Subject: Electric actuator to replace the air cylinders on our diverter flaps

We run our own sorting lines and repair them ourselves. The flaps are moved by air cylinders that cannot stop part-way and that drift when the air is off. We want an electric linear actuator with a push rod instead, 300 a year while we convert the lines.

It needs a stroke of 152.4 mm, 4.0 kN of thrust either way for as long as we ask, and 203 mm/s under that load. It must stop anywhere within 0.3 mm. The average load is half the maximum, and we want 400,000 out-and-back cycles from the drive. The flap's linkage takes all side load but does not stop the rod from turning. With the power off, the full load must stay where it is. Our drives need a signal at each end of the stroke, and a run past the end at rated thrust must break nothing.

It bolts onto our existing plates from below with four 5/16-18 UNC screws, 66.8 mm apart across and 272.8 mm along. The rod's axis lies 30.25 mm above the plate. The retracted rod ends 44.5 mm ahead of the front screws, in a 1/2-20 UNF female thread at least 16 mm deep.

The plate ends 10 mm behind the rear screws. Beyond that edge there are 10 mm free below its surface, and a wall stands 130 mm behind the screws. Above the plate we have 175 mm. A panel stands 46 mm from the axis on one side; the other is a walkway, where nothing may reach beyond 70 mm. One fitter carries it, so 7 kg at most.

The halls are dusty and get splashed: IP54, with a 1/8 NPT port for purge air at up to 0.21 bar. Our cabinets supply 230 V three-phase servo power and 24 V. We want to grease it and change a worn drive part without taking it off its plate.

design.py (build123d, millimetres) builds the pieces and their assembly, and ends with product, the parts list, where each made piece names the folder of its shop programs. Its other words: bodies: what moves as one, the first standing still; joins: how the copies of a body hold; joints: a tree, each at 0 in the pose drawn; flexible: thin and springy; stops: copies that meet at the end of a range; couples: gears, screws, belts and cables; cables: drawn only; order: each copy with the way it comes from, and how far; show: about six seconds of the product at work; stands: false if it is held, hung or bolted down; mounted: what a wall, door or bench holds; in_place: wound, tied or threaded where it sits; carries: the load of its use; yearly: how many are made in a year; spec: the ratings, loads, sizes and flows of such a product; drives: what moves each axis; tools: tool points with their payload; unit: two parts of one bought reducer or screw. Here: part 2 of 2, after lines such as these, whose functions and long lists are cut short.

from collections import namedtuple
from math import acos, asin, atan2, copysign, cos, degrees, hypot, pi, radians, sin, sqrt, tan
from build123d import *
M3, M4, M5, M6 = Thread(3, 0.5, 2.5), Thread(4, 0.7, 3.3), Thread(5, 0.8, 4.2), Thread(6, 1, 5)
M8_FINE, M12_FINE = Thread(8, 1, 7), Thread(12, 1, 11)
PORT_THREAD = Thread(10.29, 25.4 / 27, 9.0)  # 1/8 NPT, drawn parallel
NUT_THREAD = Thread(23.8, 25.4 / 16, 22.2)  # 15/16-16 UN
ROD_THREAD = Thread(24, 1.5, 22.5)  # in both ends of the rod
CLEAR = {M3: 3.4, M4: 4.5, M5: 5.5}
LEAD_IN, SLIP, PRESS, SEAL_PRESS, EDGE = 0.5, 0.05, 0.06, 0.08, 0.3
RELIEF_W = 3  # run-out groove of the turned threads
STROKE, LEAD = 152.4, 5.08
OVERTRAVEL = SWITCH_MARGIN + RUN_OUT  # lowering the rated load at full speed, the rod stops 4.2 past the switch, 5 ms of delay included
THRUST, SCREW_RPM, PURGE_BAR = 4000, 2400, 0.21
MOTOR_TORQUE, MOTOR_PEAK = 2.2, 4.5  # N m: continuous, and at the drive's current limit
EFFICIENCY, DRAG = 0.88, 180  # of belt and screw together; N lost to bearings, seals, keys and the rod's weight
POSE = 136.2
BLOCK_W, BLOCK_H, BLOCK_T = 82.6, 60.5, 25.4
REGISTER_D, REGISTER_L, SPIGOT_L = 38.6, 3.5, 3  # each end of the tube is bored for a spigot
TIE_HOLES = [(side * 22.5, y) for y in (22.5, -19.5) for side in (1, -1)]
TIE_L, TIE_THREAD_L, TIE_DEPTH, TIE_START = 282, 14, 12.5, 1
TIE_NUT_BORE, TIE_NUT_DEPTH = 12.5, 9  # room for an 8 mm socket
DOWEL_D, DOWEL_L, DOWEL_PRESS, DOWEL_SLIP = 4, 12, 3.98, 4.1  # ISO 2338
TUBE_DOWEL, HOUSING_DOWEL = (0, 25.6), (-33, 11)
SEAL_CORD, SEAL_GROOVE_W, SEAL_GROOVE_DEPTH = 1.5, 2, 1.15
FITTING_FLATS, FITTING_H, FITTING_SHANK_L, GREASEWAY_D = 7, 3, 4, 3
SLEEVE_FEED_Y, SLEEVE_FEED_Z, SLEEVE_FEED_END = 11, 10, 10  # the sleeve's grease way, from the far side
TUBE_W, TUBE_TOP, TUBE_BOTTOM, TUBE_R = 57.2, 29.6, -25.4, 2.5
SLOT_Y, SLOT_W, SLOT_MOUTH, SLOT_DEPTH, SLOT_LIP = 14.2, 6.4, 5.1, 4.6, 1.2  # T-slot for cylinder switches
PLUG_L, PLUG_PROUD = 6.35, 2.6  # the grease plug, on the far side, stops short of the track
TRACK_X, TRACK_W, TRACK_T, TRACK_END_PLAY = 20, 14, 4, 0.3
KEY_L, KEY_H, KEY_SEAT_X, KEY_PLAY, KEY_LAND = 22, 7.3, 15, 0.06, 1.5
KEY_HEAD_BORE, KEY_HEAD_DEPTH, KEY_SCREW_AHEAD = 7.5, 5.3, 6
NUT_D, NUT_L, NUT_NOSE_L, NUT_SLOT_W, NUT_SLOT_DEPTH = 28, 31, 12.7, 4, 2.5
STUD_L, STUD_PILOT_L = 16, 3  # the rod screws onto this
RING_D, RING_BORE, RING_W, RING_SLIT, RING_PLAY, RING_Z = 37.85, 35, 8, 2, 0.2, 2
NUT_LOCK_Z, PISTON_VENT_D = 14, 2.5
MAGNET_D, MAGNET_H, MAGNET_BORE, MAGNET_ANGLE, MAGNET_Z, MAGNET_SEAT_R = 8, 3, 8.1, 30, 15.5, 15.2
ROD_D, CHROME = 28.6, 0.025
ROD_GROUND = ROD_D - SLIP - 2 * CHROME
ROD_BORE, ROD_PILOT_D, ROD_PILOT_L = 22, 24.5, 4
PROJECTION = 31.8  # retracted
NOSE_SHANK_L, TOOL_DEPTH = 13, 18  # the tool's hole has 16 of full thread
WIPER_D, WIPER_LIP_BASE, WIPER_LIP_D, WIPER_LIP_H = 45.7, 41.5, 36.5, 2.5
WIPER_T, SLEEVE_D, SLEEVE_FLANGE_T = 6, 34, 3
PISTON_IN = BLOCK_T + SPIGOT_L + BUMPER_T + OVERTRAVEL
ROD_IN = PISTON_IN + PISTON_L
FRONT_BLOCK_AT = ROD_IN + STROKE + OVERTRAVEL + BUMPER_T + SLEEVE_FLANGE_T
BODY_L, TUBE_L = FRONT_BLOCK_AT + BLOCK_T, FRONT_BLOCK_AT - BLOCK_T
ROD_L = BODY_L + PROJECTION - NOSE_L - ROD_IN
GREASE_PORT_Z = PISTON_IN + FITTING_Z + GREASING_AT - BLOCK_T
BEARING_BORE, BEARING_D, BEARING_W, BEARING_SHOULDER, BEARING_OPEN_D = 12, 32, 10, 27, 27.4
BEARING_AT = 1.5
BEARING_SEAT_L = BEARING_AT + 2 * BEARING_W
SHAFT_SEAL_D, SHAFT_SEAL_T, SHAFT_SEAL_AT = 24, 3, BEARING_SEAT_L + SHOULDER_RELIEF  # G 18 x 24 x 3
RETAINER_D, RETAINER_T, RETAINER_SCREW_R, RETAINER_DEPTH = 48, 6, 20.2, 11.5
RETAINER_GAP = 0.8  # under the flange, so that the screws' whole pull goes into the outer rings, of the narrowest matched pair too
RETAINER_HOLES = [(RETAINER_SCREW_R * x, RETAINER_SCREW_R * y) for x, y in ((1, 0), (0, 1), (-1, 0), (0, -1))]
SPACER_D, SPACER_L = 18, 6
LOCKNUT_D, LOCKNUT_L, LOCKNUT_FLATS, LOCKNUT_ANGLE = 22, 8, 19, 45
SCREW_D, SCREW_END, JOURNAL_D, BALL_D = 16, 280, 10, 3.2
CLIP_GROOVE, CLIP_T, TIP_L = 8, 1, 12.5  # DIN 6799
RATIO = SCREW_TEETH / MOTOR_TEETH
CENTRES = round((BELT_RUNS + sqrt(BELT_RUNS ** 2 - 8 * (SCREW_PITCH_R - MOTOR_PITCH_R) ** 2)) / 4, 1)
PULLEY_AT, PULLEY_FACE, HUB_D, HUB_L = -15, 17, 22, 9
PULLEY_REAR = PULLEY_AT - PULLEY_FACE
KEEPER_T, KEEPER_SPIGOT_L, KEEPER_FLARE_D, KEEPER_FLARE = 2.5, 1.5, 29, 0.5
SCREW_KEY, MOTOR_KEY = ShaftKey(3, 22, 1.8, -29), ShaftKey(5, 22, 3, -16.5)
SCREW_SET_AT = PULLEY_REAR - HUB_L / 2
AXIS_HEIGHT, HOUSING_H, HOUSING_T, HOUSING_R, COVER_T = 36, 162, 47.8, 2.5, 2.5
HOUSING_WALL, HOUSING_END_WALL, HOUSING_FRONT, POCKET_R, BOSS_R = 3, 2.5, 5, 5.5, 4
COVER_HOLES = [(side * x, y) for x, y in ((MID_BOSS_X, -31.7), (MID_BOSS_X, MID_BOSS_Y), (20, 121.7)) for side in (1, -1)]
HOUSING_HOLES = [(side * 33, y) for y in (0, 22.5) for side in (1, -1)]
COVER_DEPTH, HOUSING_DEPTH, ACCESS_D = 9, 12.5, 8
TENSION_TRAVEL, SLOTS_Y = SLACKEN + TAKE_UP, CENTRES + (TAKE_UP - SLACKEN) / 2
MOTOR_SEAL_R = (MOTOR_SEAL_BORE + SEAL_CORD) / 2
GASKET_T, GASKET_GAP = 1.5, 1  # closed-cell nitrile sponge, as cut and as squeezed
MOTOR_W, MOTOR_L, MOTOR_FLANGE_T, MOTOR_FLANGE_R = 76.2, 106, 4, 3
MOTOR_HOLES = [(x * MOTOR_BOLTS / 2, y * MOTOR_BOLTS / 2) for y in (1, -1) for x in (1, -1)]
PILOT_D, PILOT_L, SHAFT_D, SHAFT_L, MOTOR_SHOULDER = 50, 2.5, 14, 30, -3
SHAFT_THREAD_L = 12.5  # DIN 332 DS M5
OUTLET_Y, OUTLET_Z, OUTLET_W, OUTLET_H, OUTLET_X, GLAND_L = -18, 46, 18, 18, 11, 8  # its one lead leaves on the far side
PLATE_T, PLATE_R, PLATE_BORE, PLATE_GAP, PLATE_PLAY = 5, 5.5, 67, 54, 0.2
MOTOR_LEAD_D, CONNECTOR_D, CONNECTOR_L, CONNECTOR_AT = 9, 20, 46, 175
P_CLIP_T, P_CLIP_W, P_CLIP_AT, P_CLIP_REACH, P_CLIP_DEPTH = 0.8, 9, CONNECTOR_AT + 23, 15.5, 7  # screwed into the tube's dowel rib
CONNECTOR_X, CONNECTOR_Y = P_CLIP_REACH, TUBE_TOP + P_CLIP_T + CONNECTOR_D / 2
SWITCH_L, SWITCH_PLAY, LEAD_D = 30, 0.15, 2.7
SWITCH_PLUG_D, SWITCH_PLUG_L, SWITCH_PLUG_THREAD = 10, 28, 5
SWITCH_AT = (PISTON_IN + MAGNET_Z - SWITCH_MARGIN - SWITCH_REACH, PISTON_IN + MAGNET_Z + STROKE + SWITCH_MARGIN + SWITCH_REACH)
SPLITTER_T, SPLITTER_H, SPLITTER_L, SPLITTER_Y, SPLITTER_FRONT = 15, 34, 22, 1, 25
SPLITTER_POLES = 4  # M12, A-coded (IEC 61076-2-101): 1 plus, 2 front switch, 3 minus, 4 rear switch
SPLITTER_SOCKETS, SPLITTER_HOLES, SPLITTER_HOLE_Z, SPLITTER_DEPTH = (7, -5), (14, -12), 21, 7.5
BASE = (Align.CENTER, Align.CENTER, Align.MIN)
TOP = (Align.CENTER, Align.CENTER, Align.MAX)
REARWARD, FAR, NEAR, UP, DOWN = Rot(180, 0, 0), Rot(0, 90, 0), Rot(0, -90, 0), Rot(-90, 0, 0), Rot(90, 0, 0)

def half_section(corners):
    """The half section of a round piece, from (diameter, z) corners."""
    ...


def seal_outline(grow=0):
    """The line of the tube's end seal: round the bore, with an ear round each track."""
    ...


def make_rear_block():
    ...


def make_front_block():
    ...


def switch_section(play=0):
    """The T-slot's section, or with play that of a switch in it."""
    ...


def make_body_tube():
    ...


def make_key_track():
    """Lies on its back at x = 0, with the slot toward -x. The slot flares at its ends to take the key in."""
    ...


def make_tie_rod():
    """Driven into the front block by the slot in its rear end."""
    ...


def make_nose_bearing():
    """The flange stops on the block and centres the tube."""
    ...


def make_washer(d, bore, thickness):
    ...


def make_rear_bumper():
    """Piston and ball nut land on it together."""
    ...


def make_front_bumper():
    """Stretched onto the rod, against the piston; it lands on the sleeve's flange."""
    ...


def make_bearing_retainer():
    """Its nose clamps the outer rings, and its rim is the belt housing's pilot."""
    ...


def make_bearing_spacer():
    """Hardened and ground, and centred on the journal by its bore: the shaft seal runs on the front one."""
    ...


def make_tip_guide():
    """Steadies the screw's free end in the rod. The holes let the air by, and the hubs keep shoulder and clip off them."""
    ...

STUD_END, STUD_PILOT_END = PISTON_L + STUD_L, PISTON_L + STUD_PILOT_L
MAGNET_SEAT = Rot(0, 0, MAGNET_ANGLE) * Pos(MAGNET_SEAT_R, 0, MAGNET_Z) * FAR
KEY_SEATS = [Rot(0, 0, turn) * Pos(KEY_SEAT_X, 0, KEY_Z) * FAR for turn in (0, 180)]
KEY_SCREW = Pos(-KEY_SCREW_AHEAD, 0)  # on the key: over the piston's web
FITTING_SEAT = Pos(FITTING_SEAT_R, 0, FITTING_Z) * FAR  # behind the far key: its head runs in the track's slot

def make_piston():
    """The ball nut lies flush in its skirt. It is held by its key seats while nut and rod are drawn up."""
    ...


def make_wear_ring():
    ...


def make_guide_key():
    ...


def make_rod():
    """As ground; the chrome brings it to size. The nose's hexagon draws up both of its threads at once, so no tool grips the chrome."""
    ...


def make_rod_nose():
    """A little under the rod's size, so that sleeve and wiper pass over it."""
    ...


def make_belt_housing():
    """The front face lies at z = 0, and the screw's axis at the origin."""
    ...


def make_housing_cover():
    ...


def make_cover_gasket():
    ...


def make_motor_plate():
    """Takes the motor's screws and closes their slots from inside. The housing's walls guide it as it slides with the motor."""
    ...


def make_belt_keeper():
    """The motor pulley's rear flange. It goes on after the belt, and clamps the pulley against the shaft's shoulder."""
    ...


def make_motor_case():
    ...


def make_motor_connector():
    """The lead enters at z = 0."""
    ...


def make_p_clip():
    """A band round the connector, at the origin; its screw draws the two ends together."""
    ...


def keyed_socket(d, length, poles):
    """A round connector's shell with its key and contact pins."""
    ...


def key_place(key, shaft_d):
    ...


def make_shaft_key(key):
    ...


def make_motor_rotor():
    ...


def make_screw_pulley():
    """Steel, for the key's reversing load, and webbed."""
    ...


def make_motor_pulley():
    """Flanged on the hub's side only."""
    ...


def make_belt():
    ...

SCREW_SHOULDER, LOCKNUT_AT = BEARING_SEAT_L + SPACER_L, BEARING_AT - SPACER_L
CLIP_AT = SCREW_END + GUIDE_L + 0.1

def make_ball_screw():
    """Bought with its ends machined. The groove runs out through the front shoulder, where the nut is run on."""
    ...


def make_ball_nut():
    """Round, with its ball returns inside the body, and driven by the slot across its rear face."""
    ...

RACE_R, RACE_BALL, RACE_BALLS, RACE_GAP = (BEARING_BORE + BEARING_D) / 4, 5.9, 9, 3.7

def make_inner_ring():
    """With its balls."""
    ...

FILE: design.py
def make_outer_ring():
    """Its back, the side that takes thrust, lies at z = 0."""
    with BuildPart() as ring:
        add(make_washer(BEARING_D, 2 * RACE_R + RACE_GAP, BEARING_W))
        chamfer(ring.edges().filter_by(GeomType.CIRCLE).group_by(SortBy.RADIUS)[-1], 0.4)
        with Locations((0, 0, BEARING_W / 2)):
            Torus(RACE_R, (RACE_BALL + SLIP) / 2, mode=Mode.SUBTRACT)
            Cylinder(BEARING_OPEN_D / 2, BEARING_W / 2, align=BASE, mode=Mode.SUBTRACT)
    return ring.part


def make_locknut():
    with BuildPart() as nut:
        revolve(half_section([(M12_FINE.d, 0), (SPACER_D, 0), (LOCKNUT_D, 1), (LOCKNUT_D, LOCKNUT_L - 1), (SPACER_D, LOCKNUT_L), (M12_FINE.d, LOCKNUT_L)]), Axis.Z)
        extrude(hex_socket(LOCKNUT_FLATS), LOCKNUT_L, dir=(0, 0, 1), mode=Mode.INTERSECT)
        with Locations(Pos(0, 0, LOCKNUT_L / 2 + LEAD_IN) * FAR):
            Cylinder(M4.d / 2, LOCKNUT_D, align=BASE, mode=Mode.SUBTRACT)
    return nut.part


# ---------------------------------------------------------------- bought seals, fittings and switches
def make_wiper():
    """A steel-cased wiper; its lip is drawn 0.1 into the rod."""
    lip = ROD_GROUND - 0.2
    corners = [(WIPER_D - 1, 0), (WIPER_D + SEAL_PRESS, LEAD_IN), (WIPER_D + SEAL_PRESS, WIPER_T), (WIPER_LIP_BASE, WIPER_T), (WIPER_LIP_D, WIPER_T + WIPER_LIP_H),
               (lip, WIPER_T + WIPER_LIP_H), (lip, WIPER_T + WIPER_LIP_H - 1), (ROD_D + 3, WIPER_T / 2), (lip, 1), (lip, LEAD_IN), (ROD_D + 1, 0)]
    with BuildPart() as wiper:
        revolve(half_section(corners), Axis.Z)
    return wiper.part


def make_shaft_seal():
    """Closes the chamber against the belt housing; its lip faces forward, and is drawn 0.15 into the spacer."""
    d, lip, t = SHAFT_SEAL_D + SEAL_PRESS, SPACER_D - 0.3, SHAFT_SEAL_T
    corners = [(lip + 1.2, 0), (d, 0), (d, t - EDGE), (d - 2 * EDGE, t), (d - 1.6, t), (d - 1.6, 1), (lip + 2.4, 1), (lip + 1.4, t - 0.5), (lip, t - 1)]
    with BuildPart() as seal:
        revolve(half_section(corners), Axis.Z)
    return seal.part


def make_tube_seal():
    """An O-ring as it lies in its groove, with its cord unsqueezed."""
    path = seal_outline().wire()
    with BuildPart() as ring:
        with BuildSketch(Plane(path @ 0, z_dir=path % 0)):
            Circle(SEAL_CORD / 2)
        sweep(path=path)
    return ring.part


def make_motor_seal():
    with BuildPart() as ring:
        Torus(MOTOR_SEAL_R, SEAL_CORD / 2)
    return ring.part


def hex_socket(flats):
    with BuildSketch() as socket:
        RegularPolygon(flats / 2, 6, major_radius=False)
    return socket.sketch


def make_grub(thread, length, flats):
    """A set screw or pipe plug, from z = 0 down."""
    with BuildPart() as grub:
        Cylinder(thread.d / 2, length, align=TOP)
        chamfer(grub.edges().group_by(Axis.Z)[0], 0.6 * thread.pitch)
        extrude(hex_socket(flats), min(0.6 * length, flats), dir=(0, 0, -1), mode=Mode.SUBTRACT)
    return grub.part


def make_grease_fitting():
    """DIN 3405 A, funnel type."""
    with BuildPart() as fitting:
        extrude(hex_socket(FITTING_FLATS), FITTING_H, dir=(0, 0, 1))
        Cylinder(M6.d / 2, FITTING_SHANK_L, align=TOP)
        revolve(half_section([(0, FITTING_H), (5, FITTING_H), (1.5, 1.2), (1.5, -FITTING_SHANK_L), (0, -FITTING_SHANK_L)]), Axis.Z, mode=Mode.SUBTRACT)
    return fitting.part


def make_hole_plug():
    shank, barb = ACCESS_D - 0.1, ACCESS_D + 0.7
    corners = [(0, 0.8), (barb + 1, 0.8), (barb + 2, 0), (shank, 0), (shank, -HOUSING_WALL), (barb, -HOUSING_WALL - 0.3),
               (shank - 0.5, -HOUSING_WALL - 2), (shank - 1.6, -HOUSING_WALL - 2), (shank - 1.6, 0), (0, 0)]
    with BuildPart() as plug:
        revolve(half_section(corners), Axis.Z)
    return plug.part


SWITCH_SCREW = Pos(TUBE_W / 2 - SLOT_DEPTH, SLOT_Y, -SWITCH_L / 4) * FAR  # its tip on the slot's floor


def make_limit_switch():
    """Its set screw lifts it against the slot's lips."""
    with BuildPart() as switch:
        extrude(Pos(SWITCH_PLAY, 0) * switch_section(SWITCH_PLAY), SWITCH_L / 2, both=True)
        with Locations(SWITCH_SCREW):
            Hole(M3.d / 2)
    return switch.part


def make_switch_plug():
    """M8, three poles, moulded on the switch's lead."""
    corners = [(0, -SWITCH_PLUG_THREAD), (M8_FINE.d, -SWITCH_PLUG_THREAD), (M8_FINE.d, 0), (SWITCH_PLUG_D, 0), (SWITCH_PLUG_D, 7), (SWITCH_PLUG_D - 2, 7),
               (SWITCH_PLUG_D - 1, 9), (SWITCH_PLUG_D - 1, 19), (LEAD_D + 2, SWITCH_PLUG_L), (0, SWITCH_PLUG_L)]
    with BuildPart() as plug:
        revolve(half_section(corners), Axis.Z)
    return plug.part


def make_splitter():
    """Two M8 sockets at z = 0, and an M12 plug behind."""
    with BuildPart() as splitter:
        with Locations((0, SPLITTER_Y)):
            Box(SPLITTER_T, SPLITTER_H, SPLITTER_L, align=TOP)
        fillet(splitter.edges().filter_by(Axis.X), 2.5)
        with Locations(*[(0, y) for y in SPLITTER_SOCKETS]):
            Cylinder(M8_FINE.d / 2, SWITCH_PLUG_THREAD + 2, align=TOP, mode=Mode.SUBTRACT)
        with Locations(*[Pos(0, y, SPLITTER_HOLE_Z - SPLITTER_FRONT) * FAR for y in SPLITTER_HOLES]):
            Hole(CLEAR[M3] / 2)
        with Locations(Pos(1.5, SPLITTER_Y, -SPLITTER_L) * REARWARD):
            add(keyed_socket(11.8, 14, SPLITTER_POLES))
    return splitter.part


# ---------------------------------------------------------------- standard fasteners
SOCKET_HEADS = {M3: (5.5, 2.5), M4: (7, 3), M5: (8.5, 4)}  # ISO 4762: head, key
NUT_H, WASHER_T = 4.7, 1  # ISO 4032 and ISO 7089, M5


def make_cap_screw(thread, length):
    head, flats = SOCKET_HEADS[thread]
    with BuildPart() as screw:
        Cylinder(head / 2, thread.d, align=BASE)
        Cylinder(thread.d / 2, length, align=TOP)
        chamfer(screw.edges().group_by(Axis.Z)[-1], 0.09 * thread.d)
        chamfer(screw.edges().group_by(Axis.Z)[0], 0.12 * thread.d)
        extrude(Pos(0, 0, thread.d) * hex_socket(flats), 0.55 * thread.d, dir=(0, 0, -1), mode=Mode.SUBTRACT)
    return screw.part


def make_button_screw(length):
    """ISO 7380, M4."""
    with BuildPart() as screw:
        with BuildSketch(Plane.XZ):
            with BuildLine():
                Polyline((1.6, 2.2), (0, 2.2), (0, -length), (1.5, -length), (2, 0.5 - length), (2, 0), (3.8, 0), (3.8, 0.3))
                RadiusArc((3.8, 0.3), (1.6, 2.2), -4)
            make_face()
        revolve(axis=Axis.Z)
        extrude(Pos(0, 0, 2.2) * hex_socket(2.5), 1.3, dir=(0, 0, -1), mode=Mode.SUBTRACT)
    return screw.part


def make_hex_nut():
    with BuildPart() as nut:
        revolve(half_section([(M5.d, 0), (8, 0), (9.3, 0.5), (9.3, NUT_H - 0.5), (8, NUT_H), (M5.d, NUT_H)]), Axis.Z)
        extrude(hex_socket(8), NUT_H, dir=(0, 0, 1), mode=Mode.INTERSECT)
    return nut.part


def make_pin(d, length, edge):
    with BuildPart() as pin:
        Cylinder(d / 2, length, align=BASE)
        chamfer(pin.edges().filter_by(GeomType.CIRCLE), edge)
    return pin.part


def make_clip():
    with BuildPart() as clip:
        add(make_washer(2 * CLIP_GROOVE, CLIP_GROOVE, CLIP_T))
        Box(CLIP_GROOVE, 0.85 * CLIP_GROOVE, CLIP_T, align=(Align.MIN, Align.CENTER, Align.MIN), mode=Mode.SUBTRACT)
    return clip.part


# ---------------------------------------------------------------- assembly
def at(station, x=0, y=0):
    """A place on the actuator, with z forward along the rod."""
    return Plane.XZ.location * Pos(x, AXIS_HEIGHT + y, station)


def point(station, x=0, y=0):
    return [x, -station, AXIS_HEIGHT + y]


PISTON_AT = PISTON_IN + POSE
SEAL_SINK = SEAL_GROOVE_DEPTH / 2
SPLITTER_X = (BLOCK_W + SPLITTER_T) / 2
RETAINER_AT, COVER_AT, KEEPER_AT = -RETAINER_GAP - RETAINER_T, -HOUSING_T - GASKET_GAP - COVER_T, PULLEY_REAR - KEEPER_T

if __name__ == "__main__":
    motor, piston = at(0, 0, CENTRES), at(PISTON_AT)
    locknut = at(LOCKNUT_AT) * Rot(0, 0, LOCKNUT_ANGLE) * REARWARD
    m5x16, dowel, grub_m4x4 = make_cap_screw(M5, 16), make_pin(DOWEL_D, DOWEL_L, 0.4), make_grub(M4, 4, 2)
    seal, spacer, pipe_plug = make_tube_seal(), make_bearing_spacer(), make_grub(PORT_THREAD, PLUG_L, 4.8)
    inner_ring, outer_ring, fitting = make_inner_ring(), make_outer_ring(), make_grease_fitting()
    back_to_back = [at(BEARING_AT + BEARING_W) * REARWARD, at(BEARING_AT + BEARING_W)]
    assembly = Compound(children=[
        at(0) * make_rear_block(),  # Rear block-1
        at(BLOCK_T) * make_body_tube(),  # Body tube-1
        at(FRONT_BLOCK_AT) * make_front_block(),  # Front block-1
        *[at(BLOCK_T + TRACK_END_PLAY) * Rot(0, 0, turn) * Pos(TRACK_X + TRACK_T, 0) * make_key_track() for turn in (0, 180)],  # Key track
        *[at(TIE_START, *p) * make_tie_rod() for p in TIE_HOLES],  # Tie rod
        *[at(TIE_NUT_DEPTH, *p) * REARWARD * make_washer(10, 5.3, WASHER_T) for p in TIE_HOLES],  # Tie rod washer
        *[at(TIE_NUT_DEPTH - WASHER_T, *p) * REARWARD * make_hex_nut() for p in TIE_HOLES],  # Tie rod nut
        *[at(s - DOWEL_L / 2, *p) * dowel for s, p in ((0, HOUSING_DOWEL), (BLOCK_T, TUBE_DOWEL), (FRONT_BLOCK_AT, TUBE_DOWEL))],  # Dowel
        *[at(s) * seal for s in (BLOCK_T - SEAL_SINK, FRONT_BLOCK_AT + SEAL_SINK)],  # Tube seal
        at(BLOCK_T + SPIGOT_L) * make_rear_bumper(),  # Rear bumper-1
        at(ROD_IN + POSE) * make_front_bumper(),  # Front bumper-1
        at(FRONT_BLOCK_AT - SLEEVE_FLANGE_T) * make_nose_bearing(),  # Nose bearing-1
        at(BODY_L - WIPER_T) * make_wiper(),  # Rod wiper-1
        at(BLOCK_T + GREASE_PORT_Z, TUBE_W / 2 + PLUG_PROUD) * FAR * pipe_plug,  # Grease plug-1
        at(FRONT_BLOCK_AT + BLOCK_T / 2, BLOCK_W / 2) * FAR * pipe_plug,  # Breather vent-1
        at(SHAFT_SEAL_AT) * make_shaft_seal(),  # Shaft seal-1
        *[place * outer_ring for place in back_to_back],  # Bearing outer ring
        *[place * inner_ring for place in back_to_back],  # Bearing inner ring
        at(RETAINER_AT) * make_bearing_retainer(),  # Bearing retainer-1
        *[at(RETAINER_AT, *p) * REARWARD * make_cap_screw(M4, 16) for p in RETAINER_HOLES],  # Retainer screw
        at(0) * make_ball_screw(),  # Ball screw-1
        *[at(s) * spacer for s in (BEARING_SEAT_L, LOCKNUT_AT)],  # Bearing spacer
        locknut * make_locknut(),  # Locknut-1
        locknut * Pos(M12_FINE.d / 2 + 4, 0, LOCKNUT_L / 2 + LEAD_IN) * FAR * grub_m4x4,  # Locknut set screw-1
        at(SCREW_END) * make_tip_guide(),  # Tip guide-1
        at(CLIP_AT) * make_clip(),  # Guide clip-1
        piston * make_ball_nut(),  # Ball nut-1
        piston * make_piston(),  # Piston-1
        piston * Pos(0, NUT_D / 2 + 4, NUT_LOCK_Z) * UP * grub_m4x4,  # Nut set screw-1
        piston * Pos(0, 0, RING_Z + RING_PLAY / 2) * make_wear_ring(),  # Wear ring-1
        *[piston * place * make_guide_key() for place in KEY_SEATS],  # Guide key
        *[piston * place * KEY_SCREW * Pos(0, 0, KEY_H - KEY_HEAD_DEPTH) * make_cap_screw(M4, 8) for place in KEY_SEATS],  # Key screw
        piston * MAGNET_SEAT * make_pin(MAGNET_D, MAGNET_H, 0.2),  # Magnet-1
        piston * FITTING_SEAT * fitting,  # Grease fitting-1
        at(FRONT_BLOCK_AT + SLEEVE_FEED_Z, BLOCK_W / 2, SLEEVE_FEED_Y) * FAR * fitting,  # Grease fitting-2
        at(ROD_IN + POSE) * make_rod(),  # Rod-1
        at(ROD_IN + POSE + ROD_L - NOSE_SHANK_L) * make_rod_nose(),  # Rod nose-1
        at(0) * make_belt_housing(),  # Belt housing-1
        *[at(-HOUSING_FRONT, *p) * REARWARD * m5x16 for p in HOUSING_HOLES],  # Housing screw
        at(-HOUSING_T - (GASKET_GAP + GASKET_T) / 2) * make_cover_gasket(),  # Cover gasket-1
        at(COVER_AT) * make_housing_cover(),  # Housing cover-1
        *[at(COVER_AT, *p) * REARWARD * make_button_screw(10) for p in COVER_HOLES],  # Cover screw
        at(SCREW_SET_AT, BLOCK_W / 2) * FAR * make_hole_plug(),  # Hole plug-1
        at(0) * key_place(SCREW_KEY, JOURNAL_D) * make_shaft_key(SCREW_KEY),  # Screw key-1
        at(0) * make_screw_pulley(),  # Screw pulley-1
        at(SCREW_SET_AT, JOURNAL_D / 2 - SCREW_KEY.seat + SCREW_KEY.w + 5) * FAR * make_grub(M4, 5, 2),  # Screw pulley set screw-1
        at(-SEAL_SINK, 0, SLOTS_Y) * make_motor_seal(),  # Motor seal-1
        motor * make_motor_case(),  # Motor case-1
        motor * make_motor_rotor(),  # Motor rotor-1
        motor * Pos(0, 0, -HOUSING_FRONT - PLATE_T) * make_motor_plate(),  # Motor plate-1
        *[motor * Pos(*p, MOTOR_FLANGE_T) * m5x16 for p in MOTOR_HOLES],  # Motor screw
        motor * key_place(MOTOR_KEY, SHAFT_D) * make_shaft_key(MOTOR_KEY),  # Motor key-1
        motor * make_motor_pulley(),  # Motor pulley-1
        motor * Pos(0, 0, KEEPER_AT) * make_belt_keeper(),  # Belt keeper-1
        motor * Pos(0, 0, KEEPER_AT) * REARWARD * m5x16,  # Keeper screw-1
        at(PULLEY_AT - PULLEY_FACE / 2) * make_belt(),  # Belt-1
        at(CONNECTOR_AT, CONNECTOR_X, CONNECTOR_Y) * make_motor_connector(),  # Motor connector-1
        at(P_CLIP_AT, CONNECTOR_X, CONNECTOR_Y) * REARWARD * Rot(0, 0, -90) * make_p_clip(),  # Connector clip-1
        at(P_CLIP_AT, 0, TUBE_TOP + 2 * P_CLIP_T) * UP * make_button_screw(8),  # Clip screw-1
        *[at(s) * make_limit_switch() for s in SWITCH_AT],  # Limit switch
        *[at(s) * SWITCH_SCREW * Pos(0, 0, 4) * make_grub(M3, 4, 1.5) for s in SWITCH_AT],  # Switch set screw
        at(SPLITTER_FRONT, SPLITTER_X) * make_splitter(),  # Switch splitter-1
        *[at(SPLITTER_HOLE_Z, BLOCK_W / 2 + SPLITTER_T, y) * FAR * make_cap_screw(M3, 20) for y in SPLITTER_HOLES],  # Splitter screw
        *[at(SPLITTER_FRONT, SPLITTER_X, y) * make_switch_plug() for y in SPLITTER_SOCKETS],  # Switch plug
    ])


# ---------------------------------------------------------------- product
def thread_of(thread, male, start, end):
    """A thread between two points, or between two heights on the piece's axis."""
    start, end = ([0, 0, p] if isinstance(p, (int, float)) else list(p) for p in (start, end))
    return {"male": male, "d": thread.d, "pitch": round(thread.pitch, 3), "from": start, "to": end}


def made(name, material, finish, **more):
    return {name: {"folder": name.lower().replace(" ", "_"), "material": material, "finish": finish, **more}}


def copies(name, count):
    return [f"{name}-{k + 1}" for k in range(count)]


def put(names, way, travel):
    return {"put": [names] if isinstance(names, str) else names, "from": way, "travel": travel}


FRONT, REAR, FAR_SIDE, NEAR_SIDE, ABOVE = [0, -1, 0], [0, 1, 0], [1, 0, 0], [-1, 0, 0], [0, 0, 1]
BLACK, BLACK_STEEL = "black anodised", "blackened steel"
MOTOR = ("brushless servo motor 76 mm 230 V 1.1 kW, 2.2 N m continuous to 4800 rpm, flange 95 / 50, shaft 14 x 30, "
         "with absolute encoder, thermistor, 24 V spring-applied brake of 3.2 N m and one hybrid lead leaving forward")
BALL_SCREW = "rolled ball screw 0.631 x 0.200 in, 6.3 kN dynamic, ends machined, with round internal-return nut 28 x 31 on a 15/16-16 nose"
BEARING = "angular contact ball bearing 7201 B 2RS UL, 12 x 32 x 10, universally matched for a light preload back to back, greased for life"
NEWTONS_PER_NM = 2000 * pi * EFFICIENCY * RATIO / LEAD
LEAD_X, LEAD_END, LEAD_BEND = TUBE_W / 2 - SLOT_DEPTH / 2, SPLITTER_FRONT + SWITCH_PLUG_L, (SPLITTER_X - TUBE_W / 2 + SLOT_DEPTH / 2) / 2
REAR_LEAD_AT, FRONT_LEAD_AT = SWITCH_AT[0] + SWITCH_L / 2, SWITCH_AT[1] - SWITCH_L / 2
WINDOW_AT, PORT_AT = FRONT_BLOCK_AT - LEAD_IN - SWITCH_L / 2, BLOCK_T + GREASE_PORT_Z
RETRACTED, EXTENDED = -POSE, round(STROKE - POSE, 1)
TRAVEL = [RETRACTED - OVERTRAVEL, EXTENDED + OVERTRAVEL]

product = {
    "name": "Long-stroke electric linear actuator",
    "yearly": 300,
    "pieces": {
        **made("Rear block", "aluminium 6061-T6", BLACK),
        **made("Body tube", "aluminium 6063-T6", BLACK),
        **made("Front block", "aluminium 6061-T6", BLACK, threads=[thread_of(M5, False, (*p, 0), (*p, TIE_DEPTH)) for p in TIE_HOLES]),
        **made("Key track", "alloy steel 42CrMo4", "steel"),
        **made("Tie rod", "steel C45", "zinc steel", threads=[thread_of(M5, True, 0, TIE_THREAD_L), thread_of(M5, True, TIE_L, TIE_L - TIE_THREAD_L)]),
        **made("Rear bumper", "TPU", "#c98a2b plastic"),
        **made("Front bumper", "TPU", "#c98a2b plastic"),
        **made("Nose bearing", "phosphor bronze", "bronze"),
        **made("Bearing retainer", "free-cutting steel 11SMnPb30", BLACK_STEEL),
        **made("Bearing spacer", "steel C45", "steel"),
        **made("Tip guide", "acetal (POM)", "white plastic"),
        **made("Piston", "aluminium 7075-T6", "aluminium", threads=[thread_of(ROD_THREAD, True, STUD_END, STUD_PILOT_END + RELIEF_W)]),
        **made("Wear ring", "acetal (POM)", "white plastic", flexible=True),
        **made("Guide key", "phosphor bronze", "bronze"),
        **made("Rod", "steel C45", "chrome", threads=[thread_of(ROD_THREAD, False, ROD_PILOT_L, STUD_L), thread_of(ROD_THREAD, False, ROD_L, ROD_L - NOSE_SHANK_L)]),
        **made("Rod nose", "steel C45", BLACK_STEEL, threads=[thread_of(ROD_THREAD, True, 0, NOSE_SHANK_L - RELIEF_W)]),
        **made("Belt housing", "aluminium 6061-T6", BLACK),
        **made("Housing cover", "aluminium 5052-H32", BLACK),
        **made("Cover gasket", "foam", "black rubber"),
        **made("Motor plate", "mild steel S235", "zinc steel"),
        **made("Belt keeper", "free-cutting steel 11SMnPb30", BLACK_STEEL),
        "Motor case": {"bought": MOTOR, "finish": "#1b1d1d paint", "material": "aluminium", "grams": 1800},
        "Motor rotor": {"bought": MOTOR, "finish": "steel", "material": "steel", "grams": 550, "threads": [thread_of(M5, False, -SHAFT_L, SHAFT_THREAD_L - SHAFT_L)]},
        "Ball screw": {"bought": BALL_SCREW, "finish": "steel", "material": "hardened steel", "grams": 409, "threads": [thread_of(M12_FINE, True, PULLEY_AT, LOCKNUT_AT + 2)]},
        "Ball nut": {"bought": BALL_SCREW, "finish": "steel", "material": "hardened steel", "grams": 120, "threads": [thread_of(NUT_THREAD, True, NUT_L + NUT_NOSE_L, NUT_L)]},
        "Bearing outer ring": {"bought": BEARING, "finish": "steel", "material": "bearing steel", "grams": 18},
        "Bearing inner ring": {"bought": BEARING, "finish": "steel", "material": "bearing steel", "grams": 18},
        "Locknut": {"bought": "hexagon bearing locknut M12x1 with set screw hole", "finish": BLACK_STEEL, "material": "steel", "grams": 12,
                    "threads": [thread_of(M12_FINE, False, 0, LOCKNUT_L), thread_of(M4, False, *[(d / 2, 0, LOCKNUT_L / 2 + LEAD_IN) for d in (LOCKNUT_D, M12_FINE.d)])]},
        "Screw pulley": {"bought": "webbed steel timing pulley HTD 38-5M-15, bore 10 with keyway", "finish": BLACK_STEEL, "material": "steel", "grams": 170,
                         "threads": [thread_of(M4, False, *[(d / 2, 0, SCREW_SET_AT) for d in (HUB_D, JOURNAL_D)])]},
        "Motor pulley": {"bought": "steel timing pulley HTD 19-5M-15 with one flange, bore 14 with keyway", "finish": BLACK_STEEL, "material": "steel", "grams": 78},
        "Belt": {"bought": "high-torque toothed belt HTD 315-5M-15", "finish": "black rubber", "material": "rubber", "grams": 18},
        "Screw key": {"bought": "parallel key DIN 6885 A 3x3x22", "finish": "steel", "material": "steel", "grams": 1.5},
        "Motor key": {"bought": "parallel key DIN 6885 A 5x5x22", "finish": "steel", "material": "steel", "grams": 4.1},
        "Rod wiper": {"bought": "steel-cased polyurethane rod wiper for a 1-1/8 in rod", "finish": "#2b2d2e plastic", "material": "TPU", "grams": 14},
        "Tube seal": {"bought": "nitrile O-ring, 1.5 cord, 45 bore", "finish": "black rubber", "material": "rubber NBR", "grams": 0.3},
        "Motor seal": {"bought": "ORING 57x1.5", "material": "rubber NBR"},
        "Shaft seal": {"bought": "nitrile radial shaft seal G 18 x 24 x 3", "finish": "black rubber", "material": "rubber NBR", "grams": 1.2},
        "Grease plug": {"bought": "flush pipe plug 1/8 NPT", "finish": BLACK_STEEL, "material": "steel", "grams": 3, "threads": [thread_of(PORT_THREAD, True, 0, -PLUG_L)]},
        "Breather vent": {"bought": "flush sintered breather vent 1/8 NPT", "finish": "bronze", "material": "sintered bronze", "grams": 3, "threads": [thread_of(PORT_THREAD, True, 0, -PLUG_L)]},
        "Grease fitting": {"bought": "flush grease fitting DIN 3405 A M6", "finish": "zinc steel", "material": "steel", "grams": 2, "threads": [thread_of(M6, True, 0, -FITTING_SHANK_L)]},
        "Hole plug": {"bought": "snap-in hole plug 8 mm", "finish": "black plastic", "material": "PA6", "grams": 0.2, "flexible": True},
        "Limit switch": {"bought": "Hall cylinder switch for T-slot, PNP normally closed, 24 V 0.5 A", "finish": "black plastic", "material": "PA6", "grams": 6,
                         "threads": [thread_of(M3, False, SWITCH_SCREW.position, (SWITCH_SCREW * Pos(0, 0, SLOT_DEPTH)).position)]},
        "Switch set screw": {"bought": "ISO4026 M3x4"},
        "Switch plug": {"bought": "moulded M8 plug, 3 poles, keyed", "finish": "black plastic", "material": "PA6", "grams": 5, "threads": [thread_of(M8_FINE, True, 0, -SWITCH_PLUG_THREAD)]},
        "Switch splitter": {"bought": "sensor splitter connector, two M8 sockets to one M12 plug, 4 poles, 24 V 2 A", "finish": "black plastic", "material": "PA6", "grams": 18,
                            "threads": [thread_of(M8_FINE, False, (0, y, 0), (0, y, -SWITCH_PLUG_THREAD - 2)) for y in SPLITTER_SOCKETS]},
        "Motor connector": {"bought": "M17 in-line hybrid connector, 8 poles, keyed, with earth and cable clamp, 230 V 16 A", "finish": "steel", "material": "zinc", "grams": 45},
        "Connector clip": {"bought": "P-clip DIN 3016-1, 20 x 9", "finish": "zinc steel", "material": "steel", "grams": 5},
        "Clip screw": {"bought": "ISO7380 M4x8", "finish": BLACK_STEEL},
        "Magnet": {"bought": "MAGNET 8x3"},
        "Guide clip": {"bought": "DIN6799 8"},
        "Dowel": {"bought": "ISO2338 4x12"},
        "Tie rod nut": {"bought": "ISO4032 M5"},
        "Tie rod washer": {"bought": "ISO7089 M5"},

        "Retainer screw": {"bought": "ISO4762 M4x16", "finish": BLACK_STEEL},
        "Housing screw": {"bought": "ISO4762 M5x16", "finish": BLACK_STEEL},
        "Motor screw": {"bought": "ISO4762 M5x16", "finish": BLACK_STEEL},
        "Keeper screw": {"bought": "ISO4762 M5x16", "finish": BLACK_STEEL},
        "Key screw": {"bought": "ISO4762 M4x8", "finish": BLACK_STEEL},
        "Splitter screw": {"bought": "ISO4762 M3x20", "finish": BLACK_STEEL},
        "Cover screw": {"bought": "ISO7380 M4x10", "finish": BLACK_STEEL},
        "Locknut set screw": {"bought": "ISO4026 M4x4"},
        "Nut set screw": {"bought": "ISO4026 M4x4"},
        "Screw pulley set screw": {"bought": "ISO4026 M4x5"},
    },
    "bodies": {
        "frame": ["Rear block-1"],
        "rod": ["Rod-1", "Rod nose-1", "Piston-1", "Ball nut-1", "Nut set screw-1", "Magnet-1", "Grease fitting-1", "Wear ring-1", "Front bumper-1",
                *copies("Guide key", 2), *copies("Key screw", 2)],
        "screw": ["Ball screw-1", "Locknut-1", "Locknut set screw-1", "Tip guide-1", "Guide clip-1", "Screw pulley-1", "Screw key-1", "Screw pulley set screw-1",
                  *copies("Bearing inner ring", 2), *copies("Bearing spacer", 2)],
        "rotor": ["Motor rotor-1", "Motor pulley-1", "Motor key-1", "Belt keeper-1", "Keeper screw-1"],
    },
    # Ball nut, rod and nose are drawn up on their shoulders to 40 N m and bonded for good; the locknut takes 15, the tie rod nuts 3 and the retainer's screws 2.5.
    # The tie rods, the screws of keys, keeper and cover, and the set screws on turning and sliding parts go in with thread locker.
    # The tracks are bedded in toughened adhesive over their whole length, on a mandrel that holds them opposite each other. The housing goes onto the block with flange sealant, and the motor's slots are packed with a non-setting one.
    "joins": [
        ["Nose bearing-1", "Front block-1", "press"], ["Rod wiper-1", "Front block-1", "press"], ["Shaft seal-1", "Rear block-1", "press"],
        ["Dowel-1", "Rear block-1", "press"], ["Dowel-2", "Rear block-1", "press"], ["Dowel-3", "Front block-1", "press"],
        ["Rear bumper-1", "Rear block-1", "glue"], ["Front bumper-1", "Rod-1", "press"], ["Magnet-1", "Piston-1", "glue"],
        *[[track, "Body tube-1", "glue"] for track in copies("Key track", 2)],
        ["Hole plug-1", "Belt housing-1", "snap"], ["Guide clip-1", "Ball screw-1", "snap"], ["Motor connector-1", "Connector clip-1", "clamp"],
    ],
    "joints": [
        {"name": "stroke", "type": "slide", "on": "frame", "moves": "rod", "at": point(BODY_L), "axis": FRONT, "range": TRAVEL},
        {"name": "screw", "type": "hinge", "on": "frame", "moves": "screw", "at": point(BEARING_AT + BEARING_W), "axis": FRONT},
        {"name": "motor", "type": "hinge", "on": "frame", "moves": "rotor", "at": point(0, 0, CENTRES), "axis": FRONT},
    ],
    "stops": [
        {"joint": "stroke", "at": TRAVEL[0], "between": ["Piston-1", "Rear bumper-1"]},
        {"joint": "stroke", "at": TRAVEL[1], "between": ["Front bumper-1", "Nose bearing-1"]},
    ],
    "couples": [
        {"follows": "screw", "drive": "stroke", "ratio": -360 / LEAD, "between": ["Ball screw-1", "Ball nut-1"], "unit": True},
        {"follows": "motor", "drive": "screw", "between": ["Motor pulley-1", "Screw pulley-1"], "belt": "Belt-1"},
    ],
    # The rated thrust takes 1.9 N m at the motor; at rest it drives the motor back with 1.4, which the brake holds twice over.
    "drives": [{"joint": "stroke", "by": ["Motor case-1", "Motor rotor-1"], "rated": round(MOTOR_TORQUE * NEWTONS_PER_NM - DRAG), "peak": round(MOTOR_PEAK * NEWTONS_PER_NM - DRAG),
                "speed": round(SCREW_RPM * LEAD / 60), "brake": True}],
    # The rated load is thrust along the rod, given as the mass that it lifts upright
    "tools": [{"on": "Rod nose-1", "at": point(BODY_L + PROJECTION + POSE), "payload_kg": round(THRUST / 9.81)}],
    "carries": [{"on": ["Rod nose-1"], "newtons": THRUST, "way": REAR}],
    "stands": False,
    "mounted": ["Rear block-1", "Front block-1"],
    # The servo drive stands in a cabinet of its own with the fuses, and its cables end at the connectors on top of the tube and on the far side.
    # 230 V three-phase, 4.5 A rated and limited to 9.5 A: the drive feeds the motor through the M17 connector (16 A) and the hybrid lead (4 x 1 mm2), whose earth core bonds both shells.
    # 24 V, 0.5 A: the drive's brake output, on a pair in the same lead. The cabinet's stop button stops the motor at the current limit, then removes torque and drops the brake.
    # 10 V, 0.15 A with serial data: the drive's feedback input reads encoder and thermistor over a screened pair in the same lead.
    # 24 V, 0.1 A: the splitter's M12 plug feeds both limit switches, whose signals go to the drive's inhibit inputs; they carry no motor current.
    # The body is earthed through its mounting bolts, whose threads are left bare.
    "cables": [
        {"d": MOTOR_LEAD_D, "finish": "black rubber", "through": [
            ["frame", point(OUTLET_Z + OUTLET_W + GLAND_L, MOTOR_W / 2 + OUTLET_X, CENTRES + OUTLET_Y), FRONT],
            ["frame", point(MOTOR_L + 23, (MOTOR_W / 2 + OUTLET_X + CONNECTOR_X) / 2, (CENTRES + OUTLET_Y + CONNECTOR_Y) / 2), [-0.58, -0.67, -0.46]],
            ["frame", point(CONNECTOR_AT, CONNECTOR_X, CONNECTOR_Y), FRONT]]},
        {"d": LEAD_D, "finish": "black rubber", "through": [
            ["frame", point(REAR_LEAD_AT, LEAD_X, SLOT_Y), FRONT], ["frame", point(REAR_LEAD_AT + LEAD_BEND + 2, LEAD_X + LEAD_BEND, SLOT_Y), FAR_SIDE],
            ["frame", point(REAR_LEAD_AT, SPLITTER_X, SLOT_Y), REAR], ["frame", point(LEAD_END, SPLITTER_X, SPLITTER_SOCKETS[0]), REAR]]},
        {"d": LEAD_D, "finish": "black rubber", "through": [
            ["frame", point(FRONT_LEAD_AT, LEAD_X, SLOT_Y), REAR], ["frame", point(PORT_AT + 75, LEAD_X, SLOT_Y), REAR],
            ["frame", point(PORT_AT + 50, LEAD_X + 7, SLOT_Y - 3), [0.3, 1, -0.4]], ["frame", point(PORT_AT, SPLITTER_X - 4, -SLOT_Y), REAR],
            ["frame", point(LEAD_END, SPLITTER_X, SPLITTER_SOCKETS[1]), REAR]]},
    ],
    "order": [
        {"put": ["Rear block-1"]},
        put("Shaft seal-1", REAR, 30),
        put(["Bearing outer ring-2", "Bearing inner ring-2"], REAR, 30),
        put(["Bearing outer ring-1", "Bearing inner ring-1"], REAR, 20),
        put("Bearing retainer-1", REAR, 15),
        put(copies("Retainer screw", 4), REAR, 25),
        put("Dowel-1", REAR, 15),
        put("Dowel-2", FRONT, 15),
        put("Tube seal-1", FRONT, 12),
        put("Rear bumper-1", FRONT, 12),
        {"group": "rod", "steps": [
            {"put": ["Rod-1"]},
            put("Front bumper-1", REAR, 15),
            put("Rod nose-1", FRONT, 20)]},
        {"group": "spindle", "steps": [
            {"put": ["Ball screw-1", "Ball nut-1"]},
            put("Piston-1", FRONT, 120),
            put("Nut set screw-1", ABOVE, 12),
            {"put": ["Wear ring-1"], "in_place": "opened"},
            put("Guide key-1", FAR_SIDE, 12),
            put("Key screw-1", FAR_SIDE, 15),
            put("Guide key-2", NEAR_SIDE, 12),
            put("Key screw-2", NEAR_SIDE, 15),
            put("Magnet-1", [cos(radians(MAGNET_ANGLE)), 0, sin(radians(MAGNET_ANGLE))], 12),
            put("Grease fitting-1", FAR_SIDE, 15),
            put("Tip guide-1", FRONT, 25),
            put("Guide clip-1", NEAR_SIDE, 20),
            put("@rod", FRONT, 70),
            put("Bearing spacer-1", REAR, 80)]},
        put("@spindle", FRONT, 90),
        put("Bearing spacer-2", REAR, 55),
        put("Locknut-1", REAR, 50),
        put("Locknut set screw-1", [cos(radians(LOCKNUT_ANGLE)), 0, sin(radians(LOCKNUT_ANGLE))], 35),
        {"group": "tube", "steps": [
            {"put": ["Body tube-1"]},
            put(copies("Key track", 2), FRONT, 255),
            put("Grease plug-1", FAR_SIDE, 12)]},
        put("@tube", FRONT, 450),
        {"group": "head", "steps": [
            {"put": ["Front block-1"]},
            put("Nose bearing-1", REAR, 30),
            put("Rod wiper-1", FRONT, 15),
            put("Tube seal-2", REAR, 15),
            put("Dowel-3", REAR, 15),
            put("Breather vent-1", FAR_SIDE, 12),
            put("Grease fitting-2", FAR_SIDE, 12)]},
        put("@head", FRONT, 210),
        put(copies("Tie rod", 4), REAR, 295),
        put(copies("Tie rod washer", 4), REAR, 25),
        put(copies("Tie rod nut", 4), REAR, 25),
        put("Belt housing-1", REAR, 55),
        put(copies("Housing screw", 4), REAR, 60),
        {"put": ["Screw key-1"], "path": [[6, 0, 0], [0, 40, 0]]},
        put("Screw pulley-1", REAR, 40),
        put("Screw pulley set screw-1", FAR_SIDE, 45),
        put("Hole plug-1", FAR_SIDE, 12),
        {"group": "motor", "steps": [
            {"put": ["Motor case-1", "Motor rotor-1"]},
            put("Motor key-1", FAR_SIDE, 40),
            put("Motor pulley-1", REAR, 40)]},
        put("Motor seal-1", FRONT, 10),
        put("Motor plate-1", REAR, 50),
        put("@motor", FRONT, 45),
        put(copies("Motor screw", 4), FRONT, 125),
        # With the motor slid down, the belt slides straight onto both pulleys; the motor is then drawn up until a span gives 1.5 under 9 N, and locked.
        put("Belt-1", REAR, 35),
        put("Belt keeper-1", REAR, 25),
        put("Keeper screw-1", REAR, 35),
        put("Cover gasket-1", REAR, 10),
        put("Housing cover-1", REAR, 15),
        put(copies("Cover screw", 6), REAR, 18),
        *[{"put": [name], "path": [[0, s - WINDOW_AT, 0], [12, 0, 0]]} for name, s in zip(copies("Limit switch", 2), SWITCH_AT)],
        put(copies("Switch set screw", 2), FAR_SIDE, 10),
        put("Switch splitter-1", FAR_SIDE, 15),
        put(copies("Splitter screw", 2), FAR_SIDE, 25),
        put(copies("Switch plug", 2), FRONT, 15),
        {"group": "connector", "steps": [{"put": ["Motor connector-1"]}, put("Connector clip-1", FRONT, 40)]},
        put("@connector", ABOVE, 15),
        put("Clip screw-1", ABOVE, 30),
    ],
    "show": [
        {"move": {"stroke": RETRACTED}, "seconds": 1.5},
        {"move": {"stroke": EXTENDED}, "seconds": 1.6},
        {"move": {"stroke": -STROKE / 2}, "seconds": 1.4},
        {"move": {"stroke": 0}, "seconds": 1.4},
    ],
    "spec": {"grams": 5720, "ip": 54,
             "mates": [["Rod nose-1", "1/2-20"], ["Front block-1", "5/16-18"], ["Rear block-1", "5/16-18"]],
             "loads": [*[{"on": "Rod nose-1", "newtons": THRUST, "way": way} for way in (FRONT, REAR)], {"in": "Body tube-1", "bar": PURGE_BAR}]},
}
